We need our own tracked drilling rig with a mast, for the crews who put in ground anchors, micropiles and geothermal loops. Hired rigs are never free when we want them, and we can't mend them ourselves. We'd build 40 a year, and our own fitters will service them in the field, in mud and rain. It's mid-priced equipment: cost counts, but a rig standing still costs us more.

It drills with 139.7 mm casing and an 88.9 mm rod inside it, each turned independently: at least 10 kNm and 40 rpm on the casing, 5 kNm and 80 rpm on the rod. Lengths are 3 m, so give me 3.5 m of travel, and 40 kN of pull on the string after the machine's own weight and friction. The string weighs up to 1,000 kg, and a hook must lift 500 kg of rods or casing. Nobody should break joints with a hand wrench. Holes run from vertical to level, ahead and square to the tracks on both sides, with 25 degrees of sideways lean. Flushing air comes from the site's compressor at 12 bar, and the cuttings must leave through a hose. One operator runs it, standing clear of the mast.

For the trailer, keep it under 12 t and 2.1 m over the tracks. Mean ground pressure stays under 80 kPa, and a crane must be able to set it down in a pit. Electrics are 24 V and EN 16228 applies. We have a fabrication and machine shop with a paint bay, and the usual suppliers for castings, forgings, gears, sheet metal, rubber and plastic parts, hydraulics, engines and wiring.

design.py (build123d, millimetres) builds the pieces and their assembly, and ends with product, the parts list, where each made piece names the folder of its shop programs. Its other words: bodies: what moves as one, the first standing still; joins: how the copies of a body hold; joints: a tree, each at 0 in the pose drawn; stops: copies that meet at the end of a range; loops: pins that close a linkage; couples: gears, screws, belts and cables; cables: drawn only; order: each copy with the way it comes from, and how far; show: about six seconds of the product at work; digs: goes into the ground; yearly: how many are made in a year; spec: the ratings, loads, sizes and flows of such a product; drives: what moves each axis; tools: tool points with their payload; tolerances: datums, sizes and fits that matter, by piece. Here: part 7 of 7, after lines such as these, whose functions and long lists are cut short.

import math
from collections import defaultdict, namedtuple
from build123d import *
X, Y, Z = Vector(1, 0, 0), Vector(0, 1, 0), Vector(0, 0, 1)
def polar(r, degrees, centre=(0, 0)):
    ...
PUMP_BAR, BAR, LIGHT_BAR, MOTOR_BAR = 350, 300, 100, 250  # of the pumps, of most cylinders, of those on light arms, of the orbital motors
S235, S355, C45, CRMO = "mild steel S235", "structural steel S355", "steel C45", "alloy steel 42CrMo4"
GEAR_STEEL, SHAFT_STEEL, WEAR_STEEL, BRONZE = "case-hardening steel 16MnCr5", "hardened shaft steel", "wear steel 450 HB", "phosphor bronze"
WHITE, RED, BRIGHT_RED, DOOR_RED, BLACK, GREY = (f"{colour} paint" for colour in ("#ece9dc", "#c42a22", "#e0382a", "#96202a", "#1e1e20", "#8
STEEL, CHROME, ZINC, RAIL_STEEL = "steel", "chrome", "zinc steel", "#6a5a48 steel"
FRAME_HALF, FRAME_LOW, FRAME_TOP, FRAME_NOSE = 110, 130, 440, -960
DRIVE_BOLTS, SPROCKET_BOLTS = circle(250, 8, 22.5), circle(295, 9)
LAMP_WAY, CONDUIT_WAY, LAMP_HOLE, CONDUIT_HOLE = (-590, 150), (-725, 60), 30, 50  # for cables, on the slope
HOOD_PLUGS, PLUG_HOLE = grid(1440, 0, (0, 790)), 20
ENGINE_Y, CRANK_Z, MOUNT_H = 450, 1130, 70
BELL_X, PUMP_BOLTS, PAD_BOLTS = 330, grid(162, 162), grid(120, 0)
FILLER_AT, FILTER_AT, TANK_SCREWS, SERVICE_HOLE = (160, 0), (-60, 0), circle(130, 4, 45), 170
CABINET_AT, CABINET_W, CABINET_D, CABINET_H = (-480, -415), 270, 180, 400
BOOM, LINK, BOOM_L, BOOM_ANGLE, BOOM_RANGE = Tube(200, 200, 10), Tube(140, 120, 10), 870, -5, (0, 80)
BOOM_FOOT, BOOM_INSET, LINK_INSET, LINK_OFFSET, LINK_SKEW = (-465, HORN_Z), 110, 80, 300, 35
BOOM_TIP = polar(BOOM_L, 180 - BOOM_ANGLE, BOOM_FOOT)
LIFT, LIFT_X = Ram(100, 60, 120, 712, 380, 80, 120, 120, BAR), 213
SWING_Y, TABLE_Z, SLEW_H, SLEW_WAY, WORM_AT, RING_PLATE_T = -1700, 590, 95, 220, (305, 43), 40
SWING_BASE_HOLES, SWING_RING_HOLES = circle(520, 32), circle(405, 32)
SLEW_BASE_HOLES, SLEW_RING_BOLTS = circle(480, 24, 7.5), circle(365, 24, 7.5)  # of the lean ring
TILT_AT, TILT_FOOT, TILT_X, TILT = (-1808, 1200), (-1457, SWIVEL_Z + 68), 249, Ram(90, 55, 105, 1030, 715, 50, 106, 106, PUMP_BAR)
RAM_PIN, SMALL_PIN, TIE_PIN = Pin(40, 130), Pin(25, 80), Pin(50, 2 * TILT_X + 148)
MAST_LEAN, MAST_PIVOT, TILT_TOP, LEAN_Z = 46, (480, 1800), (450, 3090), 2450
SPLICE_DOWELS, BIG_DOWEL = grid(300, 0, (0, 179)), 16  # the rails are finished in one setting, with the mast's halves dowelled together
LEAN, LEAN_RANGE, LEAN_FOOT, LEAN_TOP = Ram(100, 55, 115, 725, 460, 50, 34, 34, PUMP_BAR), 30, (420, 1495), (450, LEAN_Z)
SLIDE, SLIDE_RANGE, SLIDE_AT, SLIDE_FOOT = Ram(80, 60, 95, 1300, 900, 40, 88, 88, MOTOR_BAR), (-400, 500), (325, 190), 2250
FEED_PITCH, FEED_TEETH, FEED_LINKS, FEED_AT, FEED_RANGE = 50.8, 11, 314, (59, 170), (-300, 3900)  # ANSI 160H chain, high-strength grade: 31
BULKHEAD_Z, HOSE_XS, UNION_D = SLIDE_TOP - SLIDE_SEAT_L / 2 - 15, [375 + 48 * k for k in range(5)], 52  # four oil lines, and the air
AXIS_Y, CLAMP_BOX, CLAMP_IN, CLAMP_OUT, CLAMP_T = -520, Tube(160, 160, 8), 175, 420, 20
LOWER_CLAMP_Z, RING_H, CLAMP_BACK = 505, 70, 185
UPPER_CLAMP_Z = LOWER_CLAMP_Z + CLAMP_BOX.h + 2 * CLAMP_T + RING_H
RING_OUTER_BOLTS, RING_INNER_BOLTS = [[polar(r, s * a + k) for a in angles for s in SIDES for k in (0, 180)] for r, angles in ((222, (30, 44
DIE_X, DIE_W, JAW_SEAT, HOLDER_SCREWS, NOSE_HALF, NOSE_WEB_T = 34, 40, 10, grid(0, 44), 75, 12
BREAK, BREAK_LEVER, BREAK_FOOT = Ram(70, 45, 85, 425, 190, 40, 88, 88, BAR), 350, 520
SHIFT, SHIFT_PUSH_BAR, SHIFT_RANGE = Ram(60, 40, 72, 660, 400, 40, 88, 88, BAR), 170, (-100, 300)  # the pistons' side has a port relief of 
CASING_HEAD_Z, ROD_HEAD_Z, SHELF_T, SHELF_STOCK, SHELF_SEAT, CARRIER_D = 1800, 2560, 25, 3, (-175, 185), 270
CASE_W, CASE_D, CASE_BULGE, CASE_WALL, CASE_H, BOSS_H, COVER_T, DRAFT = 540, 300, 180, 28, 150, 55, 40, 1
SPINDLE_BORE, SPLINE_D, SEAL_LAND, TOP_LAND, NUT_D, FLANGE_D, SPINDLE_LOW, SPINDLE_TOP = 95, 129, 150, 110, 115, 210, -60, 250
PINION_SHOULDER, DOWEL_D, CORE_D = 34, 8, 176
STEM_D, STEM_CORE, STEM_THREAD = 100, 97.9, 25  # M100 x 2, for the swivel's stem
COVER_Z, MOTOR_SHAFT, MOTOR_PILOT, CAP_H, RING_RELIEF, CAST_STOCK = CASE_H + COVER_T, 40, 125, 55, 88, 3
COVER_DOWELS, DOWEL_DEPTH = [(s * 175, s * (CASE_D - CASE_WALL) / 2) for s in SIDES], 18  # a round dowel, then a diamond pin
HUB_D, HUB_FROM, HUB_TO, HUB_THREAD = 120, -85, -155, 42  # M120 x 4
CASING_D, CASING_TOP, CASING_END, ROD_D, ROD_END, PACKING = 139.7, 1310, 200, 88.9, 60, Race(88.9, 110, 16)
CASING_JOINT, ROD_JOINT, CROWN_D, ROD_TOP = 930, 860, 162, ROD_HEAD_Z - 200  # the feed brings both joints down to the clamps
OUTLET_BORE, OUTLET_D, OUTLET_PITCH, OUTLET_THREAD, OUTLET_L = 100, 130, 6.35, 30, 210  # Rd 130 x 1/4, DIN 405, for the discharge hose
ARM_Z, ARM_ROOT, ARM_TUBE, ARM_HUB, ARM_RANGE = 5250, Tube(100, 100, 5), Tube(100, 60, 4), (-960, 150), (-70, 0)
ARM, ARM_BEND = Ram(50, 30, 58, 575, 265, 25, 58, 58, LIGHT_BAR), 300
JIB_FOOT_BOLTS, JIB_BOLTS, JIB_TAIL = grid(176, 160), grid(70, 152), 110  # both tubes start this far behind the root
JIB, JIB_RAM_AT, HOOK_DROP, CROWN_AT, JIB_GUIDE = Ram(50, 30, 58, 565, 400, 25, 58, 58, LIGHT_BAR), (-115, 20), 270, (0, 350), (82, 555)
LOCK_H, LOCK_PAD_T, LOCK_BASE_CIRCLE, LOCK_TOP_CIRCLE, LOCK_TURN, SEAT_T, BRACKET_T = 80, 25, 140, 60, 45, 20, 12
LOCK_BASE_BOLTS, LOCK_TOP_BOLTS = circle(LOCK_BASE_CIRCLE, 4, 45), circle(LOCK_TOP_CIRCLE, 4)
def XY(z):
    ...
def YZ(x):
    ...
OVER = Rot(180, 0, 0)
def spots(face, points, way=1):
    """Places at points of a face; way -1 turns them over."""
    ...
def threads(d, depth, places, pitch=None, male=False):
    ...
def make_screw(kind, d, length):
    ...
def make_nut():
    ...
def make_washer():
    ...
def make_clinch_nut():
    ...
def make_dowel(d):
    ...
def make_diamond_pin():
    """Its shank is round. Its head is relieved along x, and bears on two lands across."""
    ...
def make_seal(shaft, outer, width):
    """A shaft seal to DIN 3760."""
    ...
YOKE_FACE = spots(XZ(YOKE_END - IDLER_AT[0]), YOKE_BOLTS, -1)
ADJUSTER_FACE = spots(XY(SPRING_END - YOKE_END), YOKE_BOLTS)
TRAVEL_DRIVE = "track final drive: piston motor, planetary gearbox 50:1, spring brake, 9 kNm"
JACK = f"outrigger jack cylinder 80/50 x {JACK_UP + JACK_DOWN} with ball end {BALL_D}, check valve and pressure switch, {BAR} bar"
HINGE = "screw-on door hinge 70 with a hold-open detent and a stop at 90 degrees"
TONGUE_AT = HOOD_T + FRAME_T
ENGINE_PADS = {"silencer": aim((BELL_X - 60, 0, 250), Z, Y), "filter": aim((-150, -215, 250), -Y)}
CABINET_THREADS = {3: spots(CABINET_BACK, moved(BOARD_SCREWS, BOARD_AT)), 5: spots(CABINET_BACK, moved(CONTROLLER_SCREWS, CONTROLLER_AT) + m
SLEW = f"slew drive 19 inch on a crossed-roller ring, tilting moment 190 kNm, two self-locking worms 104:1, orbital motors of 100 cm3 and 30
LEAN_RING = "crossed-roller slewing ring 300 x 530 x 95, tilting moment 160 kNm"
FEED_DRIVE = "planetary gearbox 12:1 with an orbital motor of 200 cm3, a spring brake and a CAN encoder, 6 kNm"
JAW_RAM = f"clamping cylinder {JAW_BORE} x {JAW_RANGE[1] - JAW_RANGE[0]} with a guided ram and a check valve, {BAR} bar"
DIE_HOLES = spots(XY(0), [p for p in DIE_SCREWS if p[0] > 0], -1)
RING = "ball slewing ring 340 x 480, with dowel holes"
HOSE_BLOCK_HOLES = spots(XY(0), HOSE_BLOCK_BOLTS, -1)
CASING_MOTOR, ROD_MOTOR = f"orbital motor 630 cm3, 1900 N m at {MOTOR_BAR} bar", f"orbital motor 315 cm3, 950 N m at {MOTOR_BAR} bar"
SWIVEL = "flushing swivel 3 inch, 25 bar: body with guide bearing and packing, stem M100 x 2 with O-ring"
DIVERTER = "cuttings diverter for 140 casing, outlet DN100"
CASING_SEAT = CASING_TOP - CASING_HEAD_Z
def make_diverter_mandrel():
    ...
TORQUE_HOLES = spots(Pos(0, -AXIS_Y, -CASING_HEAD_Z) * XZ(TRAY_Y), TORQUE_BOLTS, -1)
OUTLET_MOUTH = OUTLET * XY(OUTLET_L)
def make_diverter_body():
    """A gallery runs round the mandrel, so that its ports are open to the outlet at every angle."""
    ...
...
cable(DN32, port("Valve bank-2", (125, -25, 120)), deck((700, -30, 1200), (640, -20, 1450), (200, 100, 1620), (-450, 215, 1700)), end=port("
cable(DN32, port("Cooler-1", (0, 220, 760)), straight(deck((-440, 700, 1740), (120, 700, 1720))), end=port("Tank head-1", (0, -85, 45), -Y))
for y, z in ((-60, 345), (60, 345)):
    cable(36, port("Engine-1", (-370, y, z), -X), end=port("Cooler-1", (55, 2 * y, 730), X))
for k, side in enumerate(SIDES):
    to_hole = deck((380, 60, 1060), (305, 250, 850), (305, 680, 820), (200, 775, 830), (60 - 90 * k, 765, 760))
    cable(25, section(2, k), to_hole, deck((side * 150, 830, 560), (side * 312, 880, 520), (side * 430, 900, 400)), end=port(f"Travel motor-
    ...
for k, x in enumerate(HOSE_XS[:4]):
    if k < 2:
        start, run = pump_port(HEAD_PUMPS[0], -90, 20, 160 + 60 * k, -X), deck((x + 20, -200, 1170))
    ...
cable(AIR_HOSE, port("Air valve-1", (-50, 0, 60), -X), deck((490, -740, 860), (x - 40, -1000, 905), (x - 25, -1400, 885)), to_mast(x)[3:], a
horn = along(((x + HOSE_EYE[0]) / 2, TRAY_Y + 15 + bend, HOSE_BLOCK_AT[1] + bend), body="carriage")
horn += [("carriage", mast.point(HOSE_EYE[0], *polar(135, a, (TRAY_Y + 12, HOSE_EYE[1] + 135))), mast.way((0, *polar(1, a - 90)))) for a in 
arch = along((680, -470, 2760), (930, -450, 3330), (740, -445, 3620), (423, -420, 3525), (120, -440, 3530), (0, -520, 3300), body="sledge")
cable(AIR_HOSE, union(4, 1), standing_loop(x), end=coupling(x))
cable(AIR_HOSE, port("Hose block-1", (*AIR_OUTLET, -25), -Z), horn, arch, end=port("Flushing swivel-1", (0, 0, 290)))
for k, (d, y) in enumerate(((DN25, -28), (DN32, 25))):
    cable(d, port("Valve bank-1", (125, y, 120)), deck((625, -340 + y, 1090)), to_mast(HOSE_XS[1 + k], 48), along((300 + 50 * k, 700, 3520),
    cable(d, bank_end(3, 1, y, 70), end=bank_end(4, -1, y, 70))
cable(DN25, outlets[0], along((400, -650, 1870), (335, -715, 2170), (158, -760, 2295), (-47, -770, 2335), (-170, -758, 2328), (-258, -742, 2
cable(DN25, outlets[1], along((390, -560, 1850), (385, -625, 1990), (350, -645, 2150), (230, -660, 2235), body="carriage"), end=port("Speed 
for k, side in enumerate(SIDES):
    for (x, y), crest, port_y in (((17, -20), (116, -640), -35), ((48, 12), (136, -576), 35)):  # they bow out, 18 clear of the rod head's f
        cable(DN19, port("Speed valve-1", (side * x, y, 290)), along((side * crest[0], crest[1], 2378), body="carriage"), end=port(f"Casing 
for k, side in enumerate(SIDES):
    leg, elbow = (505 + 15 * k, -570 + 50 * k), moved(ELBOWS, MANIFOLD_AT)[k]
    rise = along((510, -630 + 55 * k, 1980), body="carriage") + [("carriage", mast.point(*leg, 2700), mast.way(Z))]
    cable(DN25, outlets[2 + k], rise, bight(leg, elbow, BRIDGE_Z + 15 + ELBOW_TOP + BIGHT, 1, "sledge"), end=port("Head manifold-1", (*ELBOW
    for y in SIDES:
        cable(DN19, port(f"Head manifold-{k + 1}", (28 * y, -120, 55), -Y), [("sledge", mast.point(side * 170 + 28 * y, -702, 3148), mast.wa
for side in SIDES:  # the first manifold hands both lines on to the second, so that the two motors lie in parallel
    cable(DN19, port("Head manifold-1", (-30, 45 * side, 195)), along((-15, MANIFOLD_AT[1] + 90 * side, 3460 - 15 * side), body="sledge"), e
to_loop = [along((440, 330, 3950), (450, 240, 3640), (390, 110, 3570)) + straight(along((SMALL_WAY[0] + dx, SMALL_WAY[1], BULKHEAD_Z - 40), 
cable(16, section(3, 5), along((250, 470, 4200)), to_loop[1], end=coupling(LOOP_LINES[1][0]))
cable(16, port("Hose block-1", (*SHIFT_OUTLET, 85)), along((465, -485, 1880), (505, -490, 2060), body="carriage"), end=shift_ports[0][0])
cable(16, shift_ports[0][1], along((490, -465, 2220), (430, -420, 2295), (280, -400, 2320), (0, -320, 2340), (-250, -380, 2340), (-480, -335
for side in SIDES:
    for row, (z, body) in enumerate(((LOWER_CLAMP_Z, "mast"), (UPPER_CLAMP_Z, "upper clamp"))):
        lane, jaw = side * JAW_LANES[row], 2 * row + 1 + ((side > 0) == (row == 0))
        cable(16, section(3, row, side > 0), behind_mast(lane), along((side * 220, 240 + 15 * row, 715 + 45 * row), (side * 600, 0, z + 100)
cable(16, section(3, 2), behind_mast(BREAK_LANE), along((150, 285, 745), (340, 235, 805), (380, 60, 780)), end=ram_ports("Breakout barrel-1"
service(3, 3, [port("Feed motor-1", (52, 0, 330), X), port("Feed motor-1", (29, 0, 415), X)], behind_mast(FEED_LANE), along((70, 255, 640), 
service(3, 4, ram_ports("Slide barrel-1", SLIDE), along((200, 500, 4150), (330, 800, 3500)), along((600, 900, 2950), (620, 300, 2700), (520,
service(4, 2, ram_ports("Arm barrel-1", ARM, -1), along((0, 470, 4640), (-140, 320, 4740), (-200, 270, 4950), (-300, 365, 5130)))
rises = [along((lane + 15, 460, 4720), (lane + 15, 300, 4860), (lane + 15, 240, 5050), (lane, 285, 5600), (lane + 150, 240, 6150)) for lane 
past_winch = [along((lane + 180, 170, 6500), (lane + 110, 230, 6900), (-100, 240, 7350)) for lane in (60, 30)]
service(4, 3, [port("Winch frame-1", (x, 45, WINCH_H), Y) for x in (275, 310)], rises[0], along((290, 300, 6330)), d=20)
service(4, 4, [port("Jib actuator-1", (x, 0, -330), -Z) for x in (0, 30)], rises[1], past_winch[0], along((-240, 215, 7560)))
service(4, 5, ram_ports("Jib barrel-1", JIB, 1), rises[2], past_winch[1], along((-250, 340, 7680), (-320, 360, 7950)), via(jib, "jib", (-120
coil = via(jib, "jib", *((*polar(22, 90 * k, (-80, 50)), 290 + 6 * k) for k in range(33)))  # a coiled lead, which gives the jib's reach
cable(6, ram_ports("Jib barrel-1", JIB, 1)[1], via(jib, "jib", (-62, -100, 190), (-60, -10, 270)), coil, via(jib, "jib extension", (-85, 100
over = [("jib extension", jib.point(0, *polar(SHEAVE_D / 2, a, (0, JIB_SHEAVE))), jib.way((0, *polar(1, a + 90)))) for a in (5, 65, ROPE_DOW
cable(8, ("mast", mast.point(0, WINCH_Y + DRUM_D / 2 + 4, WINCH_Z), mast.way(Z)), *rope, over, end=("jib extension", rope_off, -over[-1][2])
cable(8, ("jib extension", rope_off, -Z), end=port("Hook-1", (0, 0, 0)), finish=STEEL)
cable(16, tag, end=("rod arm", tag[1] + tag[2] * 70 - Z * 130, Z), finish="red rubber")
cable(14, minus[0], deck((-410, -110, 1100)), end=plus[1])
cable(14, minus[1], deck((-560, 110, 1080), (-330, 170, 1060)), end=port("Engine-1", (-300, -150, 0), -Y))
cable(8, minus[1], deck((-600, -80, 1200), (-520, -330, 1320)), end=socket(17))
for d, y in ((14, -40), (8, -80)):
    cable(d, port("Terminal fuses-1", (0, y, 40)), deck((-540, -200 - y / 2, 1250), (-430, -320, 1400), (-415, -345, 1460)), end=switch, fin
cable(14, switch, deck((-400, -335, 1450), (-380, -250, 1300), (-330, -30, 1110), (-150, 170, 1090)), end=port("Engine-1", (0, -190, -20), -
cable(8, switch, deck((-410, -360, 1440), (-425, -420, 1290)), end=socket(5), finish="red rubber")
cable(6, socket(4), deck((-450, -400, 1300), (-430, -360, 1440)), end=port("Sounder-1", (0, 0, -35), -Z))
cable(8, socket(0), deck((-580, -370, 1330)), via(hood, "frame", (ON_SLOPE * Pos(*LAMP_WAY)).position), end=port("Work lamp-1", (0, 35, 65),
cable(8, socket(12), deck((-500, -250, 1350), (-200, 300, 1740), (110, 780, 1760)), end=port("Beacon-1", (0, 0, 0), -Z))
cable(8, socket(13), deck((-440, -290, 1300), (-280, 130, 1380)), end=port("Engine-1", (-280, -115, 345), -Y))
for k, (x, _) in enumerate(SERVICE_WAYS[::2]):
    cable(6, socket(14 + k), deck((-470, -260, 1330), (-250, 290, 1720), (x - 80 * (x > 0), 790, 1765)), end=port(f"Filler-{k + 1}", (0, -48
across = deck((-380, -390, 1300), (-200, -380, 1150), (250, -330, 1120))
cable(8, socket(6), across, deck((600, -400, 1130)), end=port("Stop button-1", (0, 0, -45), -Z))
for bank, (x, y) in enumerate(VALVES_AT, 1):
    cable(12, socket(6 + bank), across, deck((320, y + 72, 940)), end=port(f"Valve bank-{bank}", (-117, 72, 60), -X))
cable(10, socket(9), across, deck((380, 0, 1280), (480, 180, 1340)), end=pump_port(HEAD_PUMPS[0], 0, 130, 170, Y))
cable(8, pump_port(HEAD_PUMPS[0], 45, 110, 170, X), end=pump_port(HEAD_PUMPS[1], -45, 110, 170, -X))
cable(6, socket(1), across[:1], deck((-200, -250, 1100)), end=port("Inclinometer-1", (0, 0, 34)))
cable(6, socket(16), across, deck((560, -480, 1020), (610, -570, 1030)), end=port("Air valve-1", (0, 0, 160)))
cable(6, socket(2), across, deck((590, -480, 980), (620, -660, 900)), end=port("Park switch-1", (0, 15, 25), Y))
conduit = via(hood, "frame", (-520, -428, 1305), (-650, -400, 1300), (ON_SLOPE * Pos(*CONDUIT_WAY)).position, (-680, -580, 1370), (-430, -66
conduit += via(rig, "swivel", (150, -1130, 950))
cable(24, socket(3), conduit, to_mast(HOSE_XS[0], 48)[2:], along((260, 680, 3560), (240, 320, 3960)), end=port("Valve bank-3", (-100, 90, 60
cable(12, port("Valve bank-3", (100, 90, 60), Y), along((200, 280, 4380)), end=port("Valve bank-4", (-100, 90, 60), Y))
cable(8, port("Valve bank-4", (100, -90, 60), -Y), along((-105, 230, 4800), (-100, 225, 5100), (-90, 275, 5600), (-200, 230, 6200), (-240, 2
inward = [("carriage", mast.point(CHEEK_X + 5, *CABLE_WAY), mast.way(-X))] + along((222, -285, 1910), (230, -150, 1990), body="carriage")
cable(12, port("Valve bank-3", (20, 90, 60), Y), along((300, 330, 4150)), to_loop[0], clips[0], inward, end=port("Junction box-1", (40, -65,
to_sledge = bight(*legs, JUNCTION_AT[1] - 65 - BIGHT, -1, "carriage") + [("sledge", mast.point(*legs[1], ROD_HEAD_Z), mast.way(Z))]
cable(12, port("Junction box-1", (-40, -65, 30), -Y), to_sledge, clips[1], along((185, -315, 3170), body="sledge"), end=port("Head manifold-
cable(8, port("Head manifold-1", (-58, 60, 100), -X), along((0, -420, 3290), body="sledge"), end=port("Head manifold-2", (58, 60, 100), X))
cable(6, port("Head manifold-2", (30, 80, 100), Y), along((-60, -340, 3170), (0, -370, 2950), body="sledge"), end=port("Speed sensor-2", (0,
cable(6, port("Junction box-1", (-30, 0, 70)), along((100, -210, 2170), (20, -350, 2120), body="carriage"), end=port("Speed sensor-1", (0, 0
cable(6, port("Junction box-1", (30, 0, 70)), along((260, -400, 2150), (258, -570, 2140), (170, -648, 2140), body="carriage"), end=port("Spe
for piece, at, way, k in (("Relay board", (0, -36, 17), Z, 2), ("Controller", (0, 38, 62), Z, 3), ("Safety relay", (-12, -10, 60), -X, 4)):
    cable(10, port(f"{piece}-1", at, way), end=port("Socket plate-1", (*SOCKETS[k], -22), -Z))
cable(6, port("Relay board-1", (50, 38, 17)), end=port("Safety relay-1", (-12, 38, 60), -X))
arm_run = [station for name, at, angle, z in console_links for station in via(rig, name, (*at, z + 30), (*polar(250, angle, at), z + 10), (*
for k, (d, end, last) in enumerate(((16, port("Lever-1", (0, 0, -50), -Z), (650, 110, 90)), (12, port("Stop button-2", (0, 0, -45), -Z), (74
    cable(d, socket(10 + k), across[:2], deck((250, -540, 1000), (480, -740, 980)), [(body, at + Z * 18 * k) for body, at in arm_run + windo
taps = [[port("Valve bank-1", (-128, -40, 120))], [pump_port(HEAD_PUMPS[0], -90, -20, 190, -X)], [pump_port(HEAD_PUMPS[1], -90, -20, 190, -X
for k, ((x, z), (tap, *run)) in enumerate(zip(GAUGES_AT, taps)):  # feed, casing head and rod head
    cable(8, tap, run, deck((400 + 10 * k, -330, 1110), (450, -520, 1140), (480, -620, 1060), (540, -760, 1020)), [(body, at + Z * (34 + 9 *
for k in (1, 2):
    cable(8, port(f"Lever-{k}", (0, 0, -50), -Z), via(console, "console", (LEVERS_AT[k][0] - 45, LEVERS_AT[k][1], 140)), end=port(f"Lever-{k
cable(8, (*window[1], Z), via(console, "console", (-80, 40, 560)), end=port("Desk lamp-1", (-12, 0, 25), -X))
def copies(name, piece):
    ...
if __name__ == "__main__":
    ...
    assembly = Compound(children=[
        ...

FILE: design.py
        *copies("Diverter mandrel", make_diverter_mandrel()),  # Diverter mandrel
        *copies("Diverter body", make_diverter_body()),  # Diverter body
        *copies("Outlet cap", make_outlet_cap()),  # Outlet cap
        *copies("Rod packing", make_seal(*PACKING)),  # Rod packing
        *copies("Casing sub", make_casing_sub()),  # Casing sub
        *copies("Casing", make_casing()),  # Casing
        *copies("Casing crown", make_casing_crown()),  # Casing crown
        *copies("Drive rod", make_drive_rod()),  # Drive rod
        *copies("Drill rod", make_drill_rod()),  # Drill rod
        *copies("Head guard", make_head_guard()),  # Head guard
        *copies("Guard chin", make_guard_chin()),  # Guard chin
        *copies("Arm root", make_arm_root()),  # Arm root
        *copies("Arm fork", make_arm_fork()),  # Arm fork
        *copies("Arm gusset", make_arm_gusset()),  # Arm gusset
        *copies("Arm crank", make_arm_crank()),  # Arm crank
        *copies("Buffer seat", make_buffer_seat()),  # Buffer seat
        *copies("Arm bow", make_arm_bow()),  # Arm bow
        *copies("Arm cap", make_arm_cap()),  # Arm cap
        *copies("Knee plate", make_knee_plate()),  # Knee plate
        *copies("Arm buffer", make_arm_buffer()),  # Arm buffer
        *copies("Winch frame", make_winch_frame()),  # Winch frame
        *copies("Winch drum", make_winch_drum()),  # Winch drum
        *copies("Sheave", make_sheave()),  # Sheave
        *copies("Load pin", make_load_pin()),  # Load pin
        *copies("Flag foot", make_flag_foot()),  # Flag foot
        *copies("Flag head", make_flag_head()),  # Flag head
        *copies("Jib actuator", make_jib_actuator()),  # Jib actuator
        *copies("Jib shaft", make_jib_shaft()),  # Jib shaft
        *copies("Jib base", make_jib_base()),  # Jib base
        *copies("Jib cheek", make_jib_cheek()),  # Jib cheek
        *copies("Jib tube", make_jib_tube()),  # Jib tube
        *copies("Jib extension", make_jib_extension()),  # Jib extension
        *copies("Flag seat", make_flag_seat()),  # Flag seat
        *copies("Jib hoop", make_jib_hoop()),  # Jib hoop
        *copies("Jib end", make_jib_end()),  # Jib end
        *copies("Jib head", make_jib_head()),  # Jib head
        *copies("Rope guard", make_rope_guard()),  # Rope guard
        *copies("Rope guide", make_rope_guide()),  # Rope guide
        *copies("Hook", make_hook()),  # Hook
        *copies("Swivel foot", make_swivel_foot()),  # Swivel foot
        *copies("Swivel head", make_swivel_head()),  # Swivel head
        *copies("Arm seat", make_arm_seat()),  # Arm seat
        *copies("Park switch", make_park_switch()),  # Park switch
        *copies("Arm pad", make_arm_pad()),  # Arm pad
        *copies("Console link", make_console_link()),  # Console link
        *copies("Console pad", make_console_pad()),  # Console pad
        *copies("Console bracket", make_console_bracket()),  # Console bracket
        *copies("Rail seat", make_rail_seat()),  # Rail seat
        *copies("Console ledge", make_console_ledge()),  # Console ledge
        *copies("Console rib", make_console_rib()),  # Console rib
        *copies("Console back", make_console_back()),  # Console back
        *copies("Console front", make_console_front()),  # Console front
        *copies("Console floor", make_console_floor()),  # Console floor
        *copies("Console hood", make_console_hood()),  # Console hood
        *copies("Console desk", make_console_desk()),  # Console desk
        *copies("Console hatch", make_console_hatch()),  # Console hatch
        *copies("Guard rail", make_guard_rail()),  # Guard rail
        *copies("Lever", make_lever()),  # Lever
        *copies("Gauge", make_gauge()),  # Gauge
        *copies("Bolt M10x16", make_screw("ISO4017", 10, 16)),  # Bolt M10x16
        *copies("Bolt M10x20", make_screw("ISO4017", 10, 20)),  # Bolt M10x20
        *copies("Bolt M10x25", make_screw("ISO4017", 10, 25)),  # Bolt M10x25
        *copies("Bolt M12x25", make_screw("ISO4017", 12, 25)),  # Bolt M12x25
        *copies("Bolt M16x35", make_screw("ISO4017", 16, 35)),  # Bolt M16x35
        *copies("Bolt M16x40", make_screw("ISO4017", 16, 40)),  # Bolt M16x40
        *copies("Bolt M16x45", make_screw("ISO4017", 16, 45)),  # Bolt M16x45
        *copies("Bolt M16x50", make_screw("ISO4017", 16, 50)),  # Bolt M16x50
        *copies("Bolt M16x60", make_screw("ISO4017", 16, 60)),  # Bolt M16x60
        *copies("Bolt M16x65", make_screw("ISO4017", 16, 65)),  # Bolt M16x65
        *copies("Bolt M16x70", make_screw("ISO4017", 16, 70)),  # Bolt M16x70
        *copies("Bolt M16x130", make_screw("ISO4017", 16, 130)),  # Bolt M16x130
        *copies("Bolt M20x40", make_screw("ISO4017", 20, 40)),  # Bolt M20x40
        *copies("Bolt M20x50", make_screw("ISO4017", 20, 50)),  # Bolt M20x50
        *copies("Button M6x8", make_screw("ISO7380", 6, 8)),  # Button M6x8
        *copies("Button M6x10", make_screw("ISO7380", 6, 10)),  # Button M6x10
        *copies("Button M6x12", make_screw("ISO7380", 6, 12)),  # Button M6x12
        *copies("Button M6x14", make_screw("ISO7380", 6, 14)),  # Button M6x14
        *copies("Clinch nut M6", make_clinch_nut()),  # Clinch nut M6
        *copies("Dowel 8x40", make_dowel(DOWEL_D)),  # Dowel 8x40
        *copies("Diamond pin", make_diamond_pin()),  # Diamond pin
        *copies("Dowel 16x40", make_dowel(BIG_DOWEL)),  # Dowel 16x40
        *copies("Nut M16", make_nut()),  # Nut M16
        *copies("Screw M3x6", make_screw("ISO4762", 3, 6)),  # Screw M3x6
        *copies("Screw M3x8", make_screw("ISO4762", 3, 8)),  # Screw M3x8
        *copies("Screw M5x12", make_screw("ISO4762", 5, 12)),  # Screw M5x12
        *copies("Screw M6x12", make_screw("ISO4762", 6, 12)),  # Screw M6x12
        *copies("Screw M8x12", make_screw("ISO4762", 8, 12)),  # Screw M8x12
        *copies("Screw M8x16", make_screw("ISO4762", 8, 16)),  # Screw M8x16
        *copies("Screw M8x25", make_screw("ISO4762", 8, 25)),  # Screw M8x25
        *copies("Screw M8x35", make_screw("ISO4762", 8, 35)),  # Screw M8x35
        *copies("Screw M8x55", make_screw("ISO4762", 8, 55)),  # Screw M8x55
        *copies("Screw M10x30", make_screw("ISO4762", 10, 30)),  # Screw M10x30
        *copies("Screw M10x70", make_screw("ISO4762", 10, 70)),  # Screw M10x70
        *copies("Screw M12x30", make_screw("ISO4762", 12, 30)),  # Screw M12x30
        *copies("Screw M12x35", make_screw("ISO4762", 12, 35)),  # Screw M12x35
        *copies("Screw M12x40", make_screw("ISO4762", 12, 40)),  # Screw M12x40
        *copies("Screw M12x45", make_screw("ISO4762", 12, 45)),  # Screw M12x45
        *copies("Screw M12x60", make_screw("ISO4762", 12, 60)),  # Screw M12x60
        *copies("Screw M16x50", make_screw("ISO4762", 16, 50)),  # Screw M16x50
        *copies("Washer M16", make_washer()),  # Washer M16
    ])


def made(folder, material, finish, **more):
    return {"folder": folder, "material": material, "finish": finish, **more}


def bought(name, kg, finish, **more):
    return {"bought": name, "grams": round(1000 * kg), "finish": finish, **more}


def cylinder(ram):
    return f"hydraulic cylinder {ram.bore}/{ram.rod} x {ram.stroke} with load-holding valve, {ram.bar} bar" + ", CAN stroke sensor" * (ram not in (BREAK, SHIFT))


pieces = {
    "Foot pin": made("foot_pin", SHAFT_STEEL, STEEL),
    "Boom pin": made("boom_pin", SHAFT_STEEL, STEEL),
    "Head pin": made("head_pin", SHAFT_STEEL, STEEL),
    "Tilt pin": made("tilt_pin", SHAFT_STEEL, STEEL),
    "Ram pin": made("ram_pin", SHAFT_STEEL, STEEL),
    "Small pin": made("small_pin", SHAFT_STEEL, STEEL),
    "Idler pin": made("idler_pin", SHAFT_STEEL, STEEL),
    "Tie pin": made("tie_pin", SHAFT_STEEL, STEEL),
    "Lean pin": made("lean_pin", SHAFT_STEEL, STEEL),
    "Large cap": made("large_cap", S355, ZINC),
    "Idler cap": made("idler_cap", S355, ZINC),
    "Tie cap": made("tie_cap", S355, ZINC),
    "Ram cap": made("ram_cap", S355, ZINC),
    "Small cap": made("small_cap", S355, ZINC),
    "Pin keeper": made("pin_keeper", S355, WHITE),
    "Boom keeper": made("pin_keeper", S355, BLACK),
    "Large bush": made("large_bush", BRONZE, "bronze"),
    "Small bush": made("small_bush", BRONZE, "bronze"),
    "Boom eye": made("boom_eye", S355, BLACK),
    "Tilt eye": made("tilt_eye", S355, WHITE),
    "Arm hub": made("arm_hub", S355, WHITE),
    "Ram lug": made("ram_lug", S355, WHITE),
    "Tie lug": made("tie_lug", S355, WHITE),
    "Long lug": made("long_lug", S355, WHITE),
    "Slide lug": made("slide_lug", S355, WHITE),
    "Small lug": made("small_lug", S355, WHITE),
    "Shift lug": made("shift_lug", S355, WHITE),
    "Sledge lug": made("shift_lug", S355, RED),
    "Arm lug": made("arm_lug", S355, WHITE),
    "Lower rail": made("lower_rail", S355, RAIL_STEEL),
    "Upper rail": made("upper_rail", S355, RAIL_STEEL),
    "Back rail": made("back_rail", S355, RAIL_STEEL),
    "Sledge rail": made("sledge_rail", S355, RAIL_STEEL),
    "Grease nipple": bought("grease nipple DIN 71412 A M8", 0.005, ZINC, threads=threads(8, 8, [XY(0)], male=True)),
    "Guide shoe": made("guide_shoe", S355, WHITE),
    "Shoe liner": made("shoe_liner", BRONZE, "bronze"),
    "Lift barrel": bought(cylinder(LIFT), 29, BLACK),
    "Lift rod": bought(cylinder(LIFT), 22, CHROME),
    "Tilt barrel": bought(cylinder(TILT), 25, WHITE),
    "Tilt rod": bought(cylinder(TILT), 19, CHROME),
    "Lean barrel": bought(cylinder(LEAN), 19, WHITE),
    "Lean rod": bought(cylinder(LEAN), 14, CHROME),
    "Slide barrel": bought(cylinder(SLIDE), 31, WHITE),
    "Slide rod": bought(cylinder(SLIDE), 25, CHROME),
    "Breakout barrel": bought(cylinder(BREAK), 9, WHITE),
    "Breakout rod": bought(cylinder(BREAK), 6, CHROME),
    "Shift barrel": bought(cylinder(SHIFT), 10, WHITE),
    "Shift rod": bought(cylinder(SHIFT), 7, CHROME),
    "Arm barrel": bought(cylinder(ARM), 5, WHITE),
    "Arm rod": bought(cylinder(ARM), 3, CHROME),
    "Jib barrel": bought(cylinder(JIB), 5, WHITE),
    "Jib rod": bought(cylinder(JIB), 3.5, CHROME),
    "Track chain": bought("track chain, 38 links with triple-grouser shoes 400", 340, "#232325 paint"),
    "Outer track plate": made("outer_track_plate", S355, BLACK),
    "Inner track plate": made("inner_track_plate", S355, BLACK),
    "Upper drive rib": made("upper_drive_rib", S355, BLACK),
    "Lower drive rib": made("lower_drive_rib", S355, BLACK),
    "Track top": made("track_top", S355, BLACK),
    "Track bulkhead": made("track_bulkhead", S355, BLACK),
    "Track skid": made("track_skid", S355, BLACK),
    "Track roller": bought("sealed track roller 130, double flange", 14, BLACK, threads=threads(20, 35, spots(XY(FRAME_HALF), [(0, 0)]) + spots(XY(-FRAME_HALF), [(0, 0)], -1))),
    "Idler wheel": bought("track idler 420 with yoke", 42, BLACK),
    "Idler yoke": bought("track idler 420 with yoke", 20, BLACK, threads=threads(16, 30, YOKE_FACE)),
    "Track adjuster": bought("track adjuster with recoil spring", 28, BLACK, threads=threads(16, 25, ADJUSTER_FACE)),
    "Travel motor": bought(TRAVEL_DRIVE, 45, BLACK, threads=threads(16, 22, spots(XY(0), DRIVE_BOLTS, -1))),
    "Travel hub": bought(TRAVEL_DRIVE, 45, BLACK, threads=threads(16, 25, spots(XY(90), SPROCKET_BOLTS))),
    "Track sprocket": bought("track sprocket, 21 teeth", 30, BLACK),
    "Chassis side": made("chassis_side", S355, BLACK),
    "Chassis bulkhead": made("chassis_bulkhead", S355, BLACK),
    "Foot web": made("foot_web", S355, BLACK),
    "Foot boss": made("foot_boss", S355, BLACK),
    "Belly plate": made("belly_plate", S355, BLACK),
    "Track stub": made("track_stub", S355, BLACK),
    "Stub flange": made("stub_flange", S355, BLACK),
    "Deck rib": made("deck_rib", S355, BLACK),

    "Horn rib": made("horn_rib", S355, BLACK),
    "Horn": made("horn", S355, WHITE),
    "Horn sleeve": made("horn_sleeve", S355, WHITE),
    "Horn cap": made("horn_cap", S355, WHITE),
    "Outrigger": made("outrigger", S355, WHITE),
    "Outrigger flange": made("outrigger_flange", S355, WHITE),
    "Outrigger rib": made("outrigger_rib", S355, WHITE),
    "Jack upright": made("jack_upright", S355, WHITE),
    "Tail beam": made("tail_beam", S355, WHITE),
    "Tail weight": made("tail_weight", S355, BLACK),
    "Rest post": made("rest_post", S355, WHITE),
    "Rest bar": made("rest_bar", S355, WHITE),
    "Rest seat": made("rest_seat", S355, WHITE),
    "Lifting eye": made("lifting_eye", S355, WHITE),
    "Lashing eye": made("lashing_eye", S355, WHITE),
    "Rest cap": made("rest_cap", S235, WHITE),
    "Rest pad": bought("rubber buffer 240 x 80 x 40 on a steel plate", 1.4, "black rubber"),
    "Deck": made("deck", S235, WHITE),
    "Jack barrel": bought(JACK, 34, WHITE),
    "Jack rod": bought(JACK, 10, CHROME),
    "Jack pad": made("jack_pad", S355, WHITE),
    "Pad keeper": made("pad_keeper", S355, WHITE),
    "Hood frame": made("hood_frame", S235, WHITE),
    "Hood roof": made("hood_roof", S235, WHITE),
    "Hood back": made("hood_back", S235, WHITE),
    "Hood front": made("hood_front", S235, WHITE),
    "Hood sill": made("hood_sill", S235, WHITE),
    "Hood shelf": made("hood_shelf", S235, WHITE),
    "Shelf end": made("shelf_end", S235, WHITE),
    "Side panel": made("side_panel", S235, DOOR_RED),
    "Door": made("door", S235, DOOR_RED),
    "Louvre rail": made("louvre_rail", S235, WHITE),
    "Louvre slat": made("louvre_slat", S235, WHITE),
    "Hinge leaf": bought(HINGE, 0.15, DOOR_RED),
    "Door leaf": bought(HINGE, 0.15, DOOR_RED),
    "Latch body": bought("cam latch 22 with a friction spring", 0.05, "black plastic", threads=threads(22, 8, [XY(0)], male=True)),
    "Latch key": bought("cam latch 22 with a friction spring", 0.04, "black plastic", threads=threads(6, 12, [XY(-TONGUE_AT - 4) * OVER])),
    "Latch tongue": made("latch_tongue", S235, ZINC),
    "Box base": made("box_base", S235, BRIGHT_RED),
    "Box wrap": made("box_wrap", S235, BRIGHT_RED),
    "Box side": made("box_side", S235, BRIGHT_RED),
    "Isolator": bought("double-pole battery isolator 24 V 250 A, 22 mm bush", 0.3, "black plastic", threads=threads(22, 14, [XY(0)], male=True)),
    "Sounder": bought("panel horn 24 V 0.1 A, 22 mm bush", 0.06, "black plastic", threads=threads(22, 14, [XY(0)], male=True)),
    "Stop button": bought("emergency stop button, two break contacts, 22 mm bush", 0.1, "#d01818 plastic", threads=threads(22, 14, [XY(0)], male=True)),
    "Panel nut": bought("panel nut M22 x 1", 0.008, ZINC, threads=threads(22, 4, [XY(4)])),
    "Lamp grommet": bought(f"EPDM rubber grommet {LAMP_HOLE}", 0.006, "black rubber", material="rubber EPDM"),
    "Conduit grommet": bought(f"EPDM rubber grommet {CONDUIT_HOLE}", 0.012, "black rubber", material="rubber EPDM"),
    "Blind grommet": bought(f"EPDM rubber blanking grommet {SERVICE_HOLE}", 0.1, "black rubber", material="rubber EPDM"),
    "Hood plug": bought(f"EPDM rubber blanking grommet {PLUG_HOLE}", 0.003, "black rubber", material="rubber EPDM"),
    "Post foot": made("post_foot", S235, WHITE),
    "Slope post": made("slope_post", S355, WHITE),
    "Post collar": made("post_collar", S235, WHITE),
    "Lamp post": made("lamp_post", S355, WHITE),
    "Work lamp": bought("LED work lamp 24 V 1.5 A on an M10 stud", 0.9, "#4a4a48 plastic", threads=threads(10, 16, [XY(0)], male=True)),
    "Desk lamp": bought("LED desk lamp 24 V 1 A with an arm, on an M10 stud", 0.8, "#4a4a48 plastic", threads=threads(10, 16, [XY(0)], male=True)),
    "Beacon": bought("LED beacon 24 V 0.8 A", 0.6, "#e07a10 plastic"),
    "Engine": bought("diesel engine, 4 cylinders, 100 kW at 2200 rpm, SAE 3, 24 V starter with its start relay, fuel solenoid 1.5 A (energised to run), 55 A alternator", 430, "#3a3f45 paint", threads=threads(16, 28, spots(YZ(BELL_X), PUMP_BOLTS)) + threads(10, 20, [s for pad in ENGINE_PADS.values() for s in spots(pad, PAD_BOLTS)])),
    "Engine mount": bought("flanged engine mount, M16, 350 kg", 1.3, "#202020 paint", threads=threads(16, 30, [XY(MOUNT_H)])),
    "Pump stack": bought(f"splitter box 1:1, SAE C, with two closed-circuit piston pumps of 90 cm3 (24 V control and cut-off) and a load-sensing one of 71 cm3, {PUMP_BAR} bar", 190, "#2b2f33 paint"),
    "Silencer": bought("exhaust silencer with tail pipe", 14, "#55504a paint"),
    "Air filter": bought("dry air cleaner 8 inch", 4, "black plastic"),
    "Cooler": bought("combination cooler for water and oil, with shroud", 48, "#2a2a2a paint"),
    "Tank base": made("tank_base", S235, GREY),
    "Tank shell": made("tank_shell", S235, GREY),
    "Suction shell": made("suction_shell", S235, GREY),
    "Suction stub": made("suction_stub", S235, GREY),
    "Suction valve": bought("suction shut-off valve DN65 with a clamp socket for 76 tube", 2.5, "#8a8d90 paint"),
    "Drain boss": made("drain_boss", S235, GREY),
    "Tank top": made("tank_top", S235, GREY),
    "Tank baffle": made("tank_baffle", S235, GREY),
    "Filler": bought("tank filler with breather, strainer and level sender", 0.9, "zinc steel"),
    "Tank head": bought("tank-top head with return filter and dip tube", 3.5, "#8a8d90 paint"),
    "Valve bank": bought("proportional valve bank, 6 sections with CAN actuators of 24 V 0.8 A, port reliefs and a pilot dump valve", 32, "#30343a paint"),
    "Air valve": bought("flushing valve DN32, 25 bar, spring-closed and venting, solenoid 24 V 0.5 A, with a claw coupling for the compressor", 3, ZINC),
    "Battery": bought("starter battery 12 V 75 Ah, 278 x 175 x 190", 18, "black plastic"),
    "Terminal fuses": bought("battery terminal clamp with two cube fuses, 250 A and 30 A", 0.25, "red plastic"),
    "Battery frame": made("battery_frame", S355, WHITE),
    "Battery strap": made("battery_strap", S235, BLACK),
    "Cabinet": bought(f"steel enclosure {CABINET_W} x {CABINET_H} x {CABINET_D}, IP65, with mounting bosses", 7, "#77786c paint", threads=[t for d, places in CABINET_THREADS.items() for t in threads(d, 10, places)]),
    "Socket plate": bought("bulkhead connector plate with gasket: 18 keyed and sealed sockets on a terminal block, 30 A", 0.9, "black plastic"),
    "Cabinet lid": bought("lid of the steel enclosure, with gasket", 2, "#77786c paint"),
    "Relay board": made("relay_board", "FR4", "green"),
    "Controller": bought("mobile controller 24 V, CAN, 16 outputs of 2 A, radio receiver", 1.4, "#9a9da0 paint"),
    "Safety relay": bought("two-channel safety relay 24 V with manual reset, three safety contacts of 6 A and a signal contact", 0.3, "#e6c619 plastic"),
    "Inclinometer": bought("two-axis inclinometer 24 V, CAN", 0.25, "black plastic"),
    "Boom tube": made("boom_tube", S355, BLACK),
    "Boom cheek": made("boom_cheek", S355, BLACK),
    "Boom cap": made("boom_cap", S355, BLACK),
    "Link tube": made("link_tube", S355, BLACK),
    "Link cheek": made("link_cheek", S355, BLACK),
    "Head lug": made("head_lug", S355, BLACK),
    "Swing table": made("swing_table", S355, BLACK),
    "Slew housing": bought(SLEW, 104, BLACK, threads=threads(16, 30, spots(XY(0), SWING_BASE_HOLES, -1))),
    "Slew ring": bought(SLEW, 54, BLACK, threads=threads(16, 30, spots(XY(SLEW_H), SWING_RING_HOLES))),
    "Lean ring": bought(LEAN_RING, 47, BLACK, threads=threads(16, 30, spots(XY(0), SLEW_BASE_HOLES, -1))),
    "Lean race": bought(LEAN_RING, 49, BLACK, threads=threads(16, 30, spots(XY(SLEW_H), SLEW_RING_BOLTS))),
    "Swivel base": made("swivel_base", S355, WHITE),
    "Swivel side": made("swivel_side", S355, WHITE),
    "Swivel web": made("swivel_web", S355, WHITE),
    "Cradle plate": made("cradle_plate", S355, WHITE),
    "Cradle rib": made("cradle_rib", S355, WHITE),
    "Cradle web": made("cradle_web", S355, WHITE),
    "Cradle top": made("cradle_top", S355, WHITE),
    "Cradle lug": made("cradle_lug", S355, WHITE),
    "Lean arm": made("lean_arm", S355, WHITE),
    "Lean fork": made("lean_fork", S355, WHITE),
    "Fork block": made("fork_block", S355, WHITE),
    "Hose hoop": made("hose_hoop", S235, WHITE),
    "Guide plate": made("guide_plate", S355, WHITE),
    "Guide flange": made("guide_flange", S355, WHITE),
    "Lower beam": made("lower_beam", S355, WHITE),
    "Hose strap": made("hose_strap", S235, ZINC),
    "Upper beam": made("upper_beam", S355, WHITE),
    "Splice flange": made("splice_flange", S355, WHITE),
    "Foot cheek": made("foot_cheek", S355, WHITE),
    "Nose web": made("nose_web", S355, WHITE),
    "Mast foot": made("mast_foot", S355, WHITE),
    "Clamp mount": made("clamp_mount", S355, WHITE),
    "Breakout bracket": made("breakout_bracket", S355, WHITE),
    "Rest foot": made("rest_foot", S355, WHITE),
    "Rest sole": made("rest_sole", S355, WHITE),
    "Slide seat": made("slide_seat", S355, WHITE),
    "Slide strap": made("slide_strap", S355, WHITE),
    "Wear strip": made("wear_strip", WEAR_STEEL, RAIL_STEEL),
    "Hose bulkhead": made("hose_bulkhead", S355, WHITE),
    "Bulkhead union": bought("bulkhead union 38S, DIN 2353, with swaged hose ends", 1.5, ZINC, threads=threads(UNION_D, 55, [XY(0)], male=True)),
    "Union nut": bought("bulkhead lock nut M52 x 2", 0.12, ZINC, threads=threads(UNION_D, 10, [XY(10)])),
    "Head cheek": made("head_cheek", S355, WHITE),
    "Rail stop": made("rail_stop", S355, WHITE),
    "Mast cap": made("mast_cap", S355, WHITE),
    "Chain guard": made("chain_guard", S235, WHITE),
    "Valve seat": made("valve_seat", S355, WHITE),
    "Winch seat": made("winch_seat", S355, WHITE),
    "Feed chain": bought(f"high-strength roller chain ANSI 160H with through-hardened pins, {FEED_LINKS} links, breaking load 311 kN, working load 77 kN", 178, "#45423f paint"),
    "Feed sprocket": bought("sprocket ANSI 160, 11 teeth, relieved bore 60 with keyway", 14, "blackened steel"),
    "Feed idler": bought("idler sprocket ANSI 160, 11 teeth, with a sealed needle bearing NA 6912 in each end of its hub, bore 60", 17, "blackened steel"),
    "Feed motor": bought(FEED_DRIVE, 62, BLACK),
    "Feed shaft": bought(FEED_DRIVE, 8, STEEL),
    "Feed bearing": bought("piloted flange unit with a spherical roller bearing 22212, bore 60", 6, BLACK),
    "Clamp deck": made("clamp_deck", S355, WHITE),
    "Clamp box": made("clamp_box", S355, WHITE),
    "Clamp end": made("clamp_end", S355, WHITE),
    "Clamp back": made("clamp_back", S355, WHITE),
    "Clamp web": made("clamp_web", S355, WHITE),
    "Jaw barrel": bought(JAW_RAM, 20, WHITE),
    "Jaw ram": bought(JAW_RAM, 14, CHROME, threads=threads(12, 25, spots(XY(0), HOLDER_SCREWS))),
    "Jaw holder": made("jaw_holder", S355, ZINC),
    "Jaw die": bought("hardened tong die 40 x 120", 1, "blackened steel", threads=threads(8, 15, DIE_HOLES)),
    "Clamp ring": bought(RING, 24, BLACK, threads=threads(12, 25, spots(XY(0), RING_OUTER_BOLTS, -1))),
    "Clamp race": bought(RING, 20, BLACK, threads=threads(12, 25, spots(XY(RING_H), RING_INNER_BOLTS))),
    "Carriage plate": made("carriage_plate", S355, WHITE),
    "Carriage top": made("carriage_top", S355, WHITE),
    "Shoe pad": made("shoe_pad", S355, WHITE),
    "Carriage end": made("carriage_end", S355, WHITE),
    "Chain anchor": made("chain_anchor", S355, ZINC),
    "Chain pin": bought("through-hardened anchor pin for chain ANSI 160H", 0.043, STEEL),
    "Take-up block": made("take_up_block", S355, WHITE),
    "Lower shelf": made("lower_shelf", S355, BLACK),
    "Upper shelf": made("upper_shelf", S355, RED),
    "Carriage cheek": made("carriage_cheek", S355, WHITE),
    "Left cheek": made("left_cheek", S355, WHITE),
    "Sledge plate": made("sledge_plate", S355, RED),
    "Sledge cheek": made("sledge_cheek", S355, RED),
    "Valve bridge": made("valve_bridge", S355, RED),
    "Head manifold": bought("motor valve block with shock valves and a bypass for the high speed, 24 V 0.8 A", 16, RED),
    "Hose tray": made("hose_tray", S235, WHITE),
    "Hose horn": made("hose_horn", S355, WHITE),
    "Hose block": bought("distributor block with quick couplings: 8 of DN25, 2 of DN32 for air at 25 bar, 2 twin DN8", 13, "zinc steel", threads=threads(12, 25, HOSE_BLOCK_HOLES)),
    "Junction box": bought("junction box 120 x 90 x 55, IP67, with four keyed and sealed sockets", 0.6, GREY),
    "Cable clip": bought("stand-off cable clamp for 12 mm", 0.02, "black plastic"),
    "Clamp bar": bought("split aluminium hose clamp for seven lines, with its screws", 0.8, "aluminium"),
    "Head housing": made("head_housing", "ductile iron", RED),
    "Head cover": made("head_cover", S355, RED),
    "Spindle": made("spindle", CRMO, STEEL),
    "Gear wheel": made("gear_wheel", GEAR_STEEL, STEEL),
    "Pinion": made("pinion", GEAR_STEEL, STEEL),
    "Preload sleeve": made("preload_sleeve", C45, STEEL),
    "Wheel spacer": made("wheel_spacer", C45, STEEL),
    "Spindle nut": bought("lock nut KMFE 23, M115 x 2, with its locking screw", 1, STEEL, threads=threads(NUT_D, 21, [XY(21)], 2)),
    "Seal carrier": made("seal_carrier", S355, BLACK),
    "Spindle cap": made("spindle_cap", S355, RED),
    "Drive flange": made("drive_flange", CRMO, STEEL, threads=threads(HUB_D, HUB_THREAD, [XY(HUB_TO + HUB_THREAD)], 4, True)),
    "Lower cone": bought("taper roller bearing 32026", 2.4, STEEL),
    "Lower cup": bought("taper roller bearing 32026", 2.6, STEEL),
    "Upper cone": bought("taper roller bearing 32924", 0.9, STEEL),
    "Upper cup": bought("taper roller bearing 32924", 0.9, STEEL),
    "Pinion inner ring": bought("cylindrical roller bearing NJ 211", 0.2, STEEL),
    "Pinion outer ring": bought("cylindrical roller bearing NJ 211", 0.47, STEEL),
    "Lower seal": bought("shaft seal 150 x 180 x 15 NBR", 0.15, "black rubber"),
    "Upper seal": bought("shaft seal 110 x 130 x 12 NBR", 0.07, "black rubber"),
    "Casing motor": bought(CASING_MOTOR, 29, "#26262a paint"),
    "Casing motor shaft": bought(CASING_MOTOR, 2, STEEL),
    "Rod motor": bought(ROD_MOTOR, 21, RED),
    "Rod motor shaft": bought(ROD_MOTOR, 2, STEEL),
    "Speed valve": bought("series-parallel valve block with shock valves, for two motors, 24 V 0.8 A", 9, BRIGHT_RED),
    "Speed sensor": bought("inductive speed sensor M18 x 1.5, 24 V", 0.1, "zinc steel", threads=threads(18, COVER_T, [XY(0)], male=True)),
    "Oil pot": bought("gear oil expansion pot 0.4 l with diaphragm, level window and filler cap, M18 x 1.5", 0.7, ZINC, threads=threads(18, 18, [XY(0)], male=True)),
    "Bleed plug": bought("taper plug M8", 0.003, ZINC, threads=threads(8, 8, [XY(0)], male=True)),
    "Drain plug": bought("magnetic taper plug M18 x 1.5", 0.03, "zinc steel", threads=threads(18, 18, [XY(0)], male=True)),
    "Flushing swivel": bought(SWIVEL, 17, CHROME),
    "Swivel stem": bought(SWIVEL, 5, STEEL, threads=threads(STEM_D, STEM_THREAD - 3, [XY(0)], 2, True)),
    "Saver sub": bought("saver sub M120 x 4 to 3 1/2 inch rod", 12, STEEL, threads=threads(HUB_D, HUB_THREAD, [XY(HUB_TO + HUB_THREAD)], 4) + threads(70, 60, [XY(-200)], 6)),
    "Diverter mandrel": bought(DIVERTER, 38, "#8f8262 paint", threads=threads(HUB_D, HUB_THREAD, [XY(HUB_TO + HUB_THREAD)], 4) + threads(130, 40, [XY(CASING_SEAT)], 6)),
    "Diverter body": bought(DIVERTER, 40, "#e4dcc2 paint", threads=threads(12, 25, TORQUE_HOLES) + threads(OUTLET_D, OUTLET_THREAD, [OUTLET_MOUTH], OUTLET_PITCH, True)),
    "Outlet cap": bought("blank nut DN100, Rd 130 x 1/4", 4, "#8d8378 steel", threads=threads(OUTLET_D, OUTLET_THREAD, [XY(0)], OUTLET_PITCH)),
    "Rod packing": bought("rod lip packing 88.9 x 110 x 16 NBR, 25 bar", 0.06, "black rubber"),
    "Casing sub": bought("casing drive sub 139.7, pin and box", 14, "#7c7f84 paint", threads=threads(130, 40, [XY(0)], 6, True) + threads(130, 40, [XY(CASING_JOINT - CASING_TOP + 40)], 6)),
    "Casing": bought("starter casing 139.7 x 10", 26, "#7c7f84 paint", threads=threads(130, 40, [XY(40)], 6, True) + threads(130, 40, [XY(CASING_END - CASING_JOINT + 40)], 6)),
    "Casing crown": bought(f"casing crown {CROWN_D} x 116 with carbide buttons", 4, STEEL, threads=threads(130, 40, [XY(40)], 6, True)),
    "Drive rod": bought("drive rod 88.9 x 1500, pin and box", 32, STEEL, threads=threads(70, 58, [XY(-2)], 6, True) + threads(70, 60, [XY(ROD_JOINT - ROD_TOP + 60)], 6)),
    "Drill rod": bought("starter rod 88.9 with a button bit 112", 24, STEEL, threads=threads(70, 58, [XY(58)], 6, True)),
    "Head guard": made("head_guard", S235, BRIGHT_RED),
    "Guard chin": made("guard_chin", S235, BRIGHT_RED),
    "Arm root": made("arm_root", S355, WHITE),
    "Arm fork": made("arm_fork", S355, WHITE),
    "Arm gusset": made("arm_gusset", S355, WHITE),
    "Arm crank": made("arm_crank", S355, WHITE),
    "Buffer seat": made("buffer_seat", S355, WHITE),
    "Arm bow": made("arm_bow", S355, WHITE),
    "Arm cap": made("arm_cap", S235, WHITE),
    "Knee plate": made("knee_plate", S355, WHITE),
    "Arm buffer": bought("rubber buffer 60 x 40 on an M8 stud", 0.2, "#6f7570 plastic", threads=threads(8, 12, [XY(0)], male=True)),
    "Winch frame": bought(WINCH, 42, BLACK),
    "Winch drum": bought(WINCH, 30, "#303034 paint"),
    "Sheave": bought("rope sheave 140 for 8 mm rope, with bearings, bore 25", 2.2, "zinc steel"),
    "Load pin": bought("two-channel load pin 25 x 80, 25 kN, 24 V, CAN", 0.5, STEEL, threads=threads(10, 20, [XY(-SMALL_PIN.grip) * OVER])),
    "Flag foot": bought(FLAG, 0.9, ZINC),
    "Flag head": bought(FLAG, 4.5, ZINC),
    "Jib actuator": bought(ACTUATOR, 34, WHITE),
    "Jib shaft": bought(ACTUATOR, 7, STEEL, threads=threads(12, 25, spots(XY(0), JIB_BOLTS))),
    "Jib base": made("jib_base", S355, WHITE),
    "Jib cheek": made("jib_cheek", S355, WHITE),
    "Jib tube": made("jib_tube", S355, WHITE),
    "Jib extension": made("jib_extension", S355, WHITE),
    "Flag seat": made("flag_seat", S355, WHITE),
    "Jib hoop": made("jib_hoop", S235, BLACK),
    "Jib end": made("jib_end", S355, WHITE),
    "Jib head": made("jib_head", S355, WHITE),
    "Rope guard": made("rope_guard", S355, WHITE),
    "Rope guide": made("rope_guide", S355, WHITE),
    "Hook": bought("swivel hook 1 t with safety latch and overhaul weight", 3.6, "#b8b8b4 paint"),
    "Swivel foot": bought(LOCK, 5, WHITE),
    "Swivel head": bought(LOCK, 2.5, WHITE, threads=threads(12, 22, spots(XY(LOCK_H), LOCK_TOP_BOLTS))),
    "Arm seat": made("arm_seat", S355, WHITE),
    "Park switch": bought("inductive switch 24 V, range 10 mm, on an M12 stud", 0.15, ZINC, threads=threads(12, 16, [XY(0)], male=True)),
    "Arm pad": made("arm_pad", S355, WHITE),
    "Console link": made("console_link", S355, WHITE),
    "Console pad": made("console_pad", S355, WHITE),
    "Console bracket": made("console_bracket", S355, WHITE),
    "Rail seat": made("rail_seat", S355, WHITE),
    "Console ledge": made("console_ledge", S235, WHITE),
    "Console rib": made("console_rib", S235, WHITE),
    "Console back": made("console_back", S235, WHITE),
    "Console front": made("console_front", S235, WHITE),
    "Console floor": made("console_floor", S235, WHITE),
    "Console hood": made("console_hood", S235, WHITE),
    "Console desk": made("console_desk", S235, WHITE),
    "Console hatch": made("console_hatch", S235, "#c4c4b4 paint"),
    "Guard rail": made("guard_rail", S235, WHITE),
    "Lever": bought("two-axis proportional control lever with function buttons, CAN, hold-to-run", 0.5, "black plastic"),
    "Gauge": bought("panel pressure gauge 63, 0 to 400 bar", 0.25, "zinc steel"),
    "Bolt M10x16": {"bought": "ISO4017 M10x16"},
    "Bolt M10x20": {"bought": "ISO4017 M10x20"},
    "Bolt M10x25": {"bought": "ISO4017 M10x25"},
    "Bolt M12x25": {"bought": "ISO4017 M12x25"},
    "Bolt M16x35": {"bought": "ISO4017 M16x35"},
    "Bolt M16x40": {"bought": "ISO4017 M16x40"},
    "Bolt M16x45": {"bought": "ISO4017 M16x45"},
    "Bolt M16x50": {"bought": "ISO4017 M16x50"},
    "Bolt M16x60": {"bought": "ISO4017 M16x60"},
    "Bolt M16x65": {"bought": "ISO4017 M16x65"},
    "Bolt M16x70": {"bought": "ISO4017 M16x70"},
    "Bolt M16x130": {"bought": "ISO4017 M16x130"},
    "Bolt M20x40": {"bought": "ISO4017 M20x40"},
    "Bolt M20x50": {"bought": "ISO4017 M20x50"},
    "Button M6x8": {"bought": "ISO7380 M6x8"},
    "Button M6x10": {"bought": "ISO7380 M6x10"},
    "Button M6x12": {"bought": "ISO7380 M6x12"},
    "Button M6x14": {"bought": "ISO7380 M6x14"},
    "Clinch nut M6": {"bought": "CLINCH M6"},
    "Dowel 8x40": {"bought": "ISO2338 8x40"},
    "Diamond pin": bought("hardened diamond locating pin 8 x 40, shank m6, head f7", 0.012, STEEL),
    "Dowel 16x40": {"bought": "ISO2338 16x40"},
    "Nut M16": {"bought": "ISO4032 M16"},
    "Screw M3x6": {"bought": "ISO4762 M3x6"},
    "Screw M3x8": {"bought": "ISO4762 M3x8"},
    "Screw M5x12": {"bought": "ISO4762 M5x12"},
    "Screw M6x12": {"bought": "ISO4762 M6x12"},
    "Screw M8x12": {"bought": "ISO4762 M8x12"},
    "Screw M8x16": {"bought": "ISO4762 M8x16"},
    "Screw M8x25": {"bought": "ISO4762 M8x25"},
    "Screw M8x35": {"bought": "ISO4762 M8x35"},
    "Screw M8x55": {"bought": "ISO4762 M8x55"},
    "Screw M10x30": {"bought": "ISO4762 M10x30"},
    "Screw M10x70": {"bought": "ISO4762 M10x70"},
    "Screw M12x30": {"bought": "ISO4762 M12x30"},
    "Screw M12x35": {"bought": "ISO4762 M12x35"},
    "Screw M12x40": {"bought": "ISO4762 M12x40"},
    "Screw M12x45": {"bought": "ISO4762 M12x45"},
    "Screw M12x60": {"bought": "ISO4762 M12x60"},
    "Screw M16x50": {"bought": "ISO4762 M16x50"},
    "Washer M16": {"bought": "ISO7089 M16"},
}

def all_of(kind, value):
    return {joint["name"]: value for joint in joints if kind in joint["name"].split()}


# The slide that grounds the mast's foot with the boom right up, and the feed that brings the casing's joint between the clamps
FOOT_DOWN = math.ceil(MAST_PIVOT[1] + 25 - TILT_AT[1] + BOOM_TIP[1] - polar(BOOM_L, BOOM_ANGLE + BOOM_RANGE[1], BOOM_FOOT)[1])
JOINT_FEED = (LOWER_CLAMP_Z + UPPER_CLAMP_Z) / 2 - CASING_JOINT
product = {
    "name": "Crawler drilling rig with a double rotary head",
    "yearly": 40,
    "pieces": pieces,
    "bodies": bodies,
    "joins": joins,
    "joints": joints,
    "stops": stops,
    "loops": loops,
    "couples": couples,
    "drives": drives,
    "tools": [{"on": "Diverter mandrel-1", "at": list(mast.point(0, AXIS_Y, CASING_TOP)), "payload_kg": 1000}, {"on": "Hook-1", "at": list(rope_off - Z * (HOOK_DROP + 220)), "payload_kg": 500}],
    "tolerances": {
        "Head housing": {"features": [{"at": [*at, CASE_H - DOWEL_DEPTH / 2], "size": "H7", "position": 0.05} for at in COVER_DOWELS]},
        "Head cover": {"features": [{"at": [*at, COVER_T / 2], "size": "H7", "position": 0.05} for at in COVER_DOWELS]},
    },
    "cables": cables,
    "order": rig.steps,
    "digs": ["Drill rod-1", "Casing-1", "Casing crown-1"],
    "show": [
        {"move": {"boom lift": BOOM_RANGE[1], "mast tilt": -25, "rod arm": ARM_RANGE[0], "console arm": 90}, "seconds": 0.8},
        {"move": {**all_of("jack", 120), "left sprocket": 120, "right sprocket": 120}, "seconds": 0.5},
        {"move": all_of("jack", 0), "seconds": 0.3},
        {"move": {"mast tilt": MAST_LEAN, "side swing": 10, "side lean": 5}, "seconds": 1.1},
        {"move": {"side swing": 0, "side lean": 0, "feed": 2400, "head shift": 200, "jib slew": 60, "jib reach": 300, "winch": 1440}, "seconds": 1.1},
        {"move": {"mast slide": FOOT_DOWN}, "seconds": 0.3},
        {"move": {"feed": JOINT_FEED, "head shift": 0, "casing rotation": -720, "rod rotation": -1440}, "seconds": 2, "steady": True},
        {"move": all_of("jaw", -15.7), "seconds": 0.3},
        {"move": {"breakout": 15, "casing rotation": -705}, "seconds": 0.4},
    ],
    "spec": {
        "grams": 9_000_000,
        "volts": 24,
        "flows": [
            {"of": "air", "bar": 12, "in": list(mast.point(0, AXIS_Y, ROD_HEAD_Z + COVER_Z + CAP_H + 280)), "out": list(mast.point(0, AXIS_Y, ROD_END + 10)), "bore": 40},
            {"of": "air", "bar": 2, "in": list(mast.point(52, AXIS_Y, CASING_END)), "out": list((diverter.frame * OUTLET_MOUTH * XY(-10)).position), "open": {"outlet cap": CAP_OFF}, "bore": 12},
        ],
    },
}
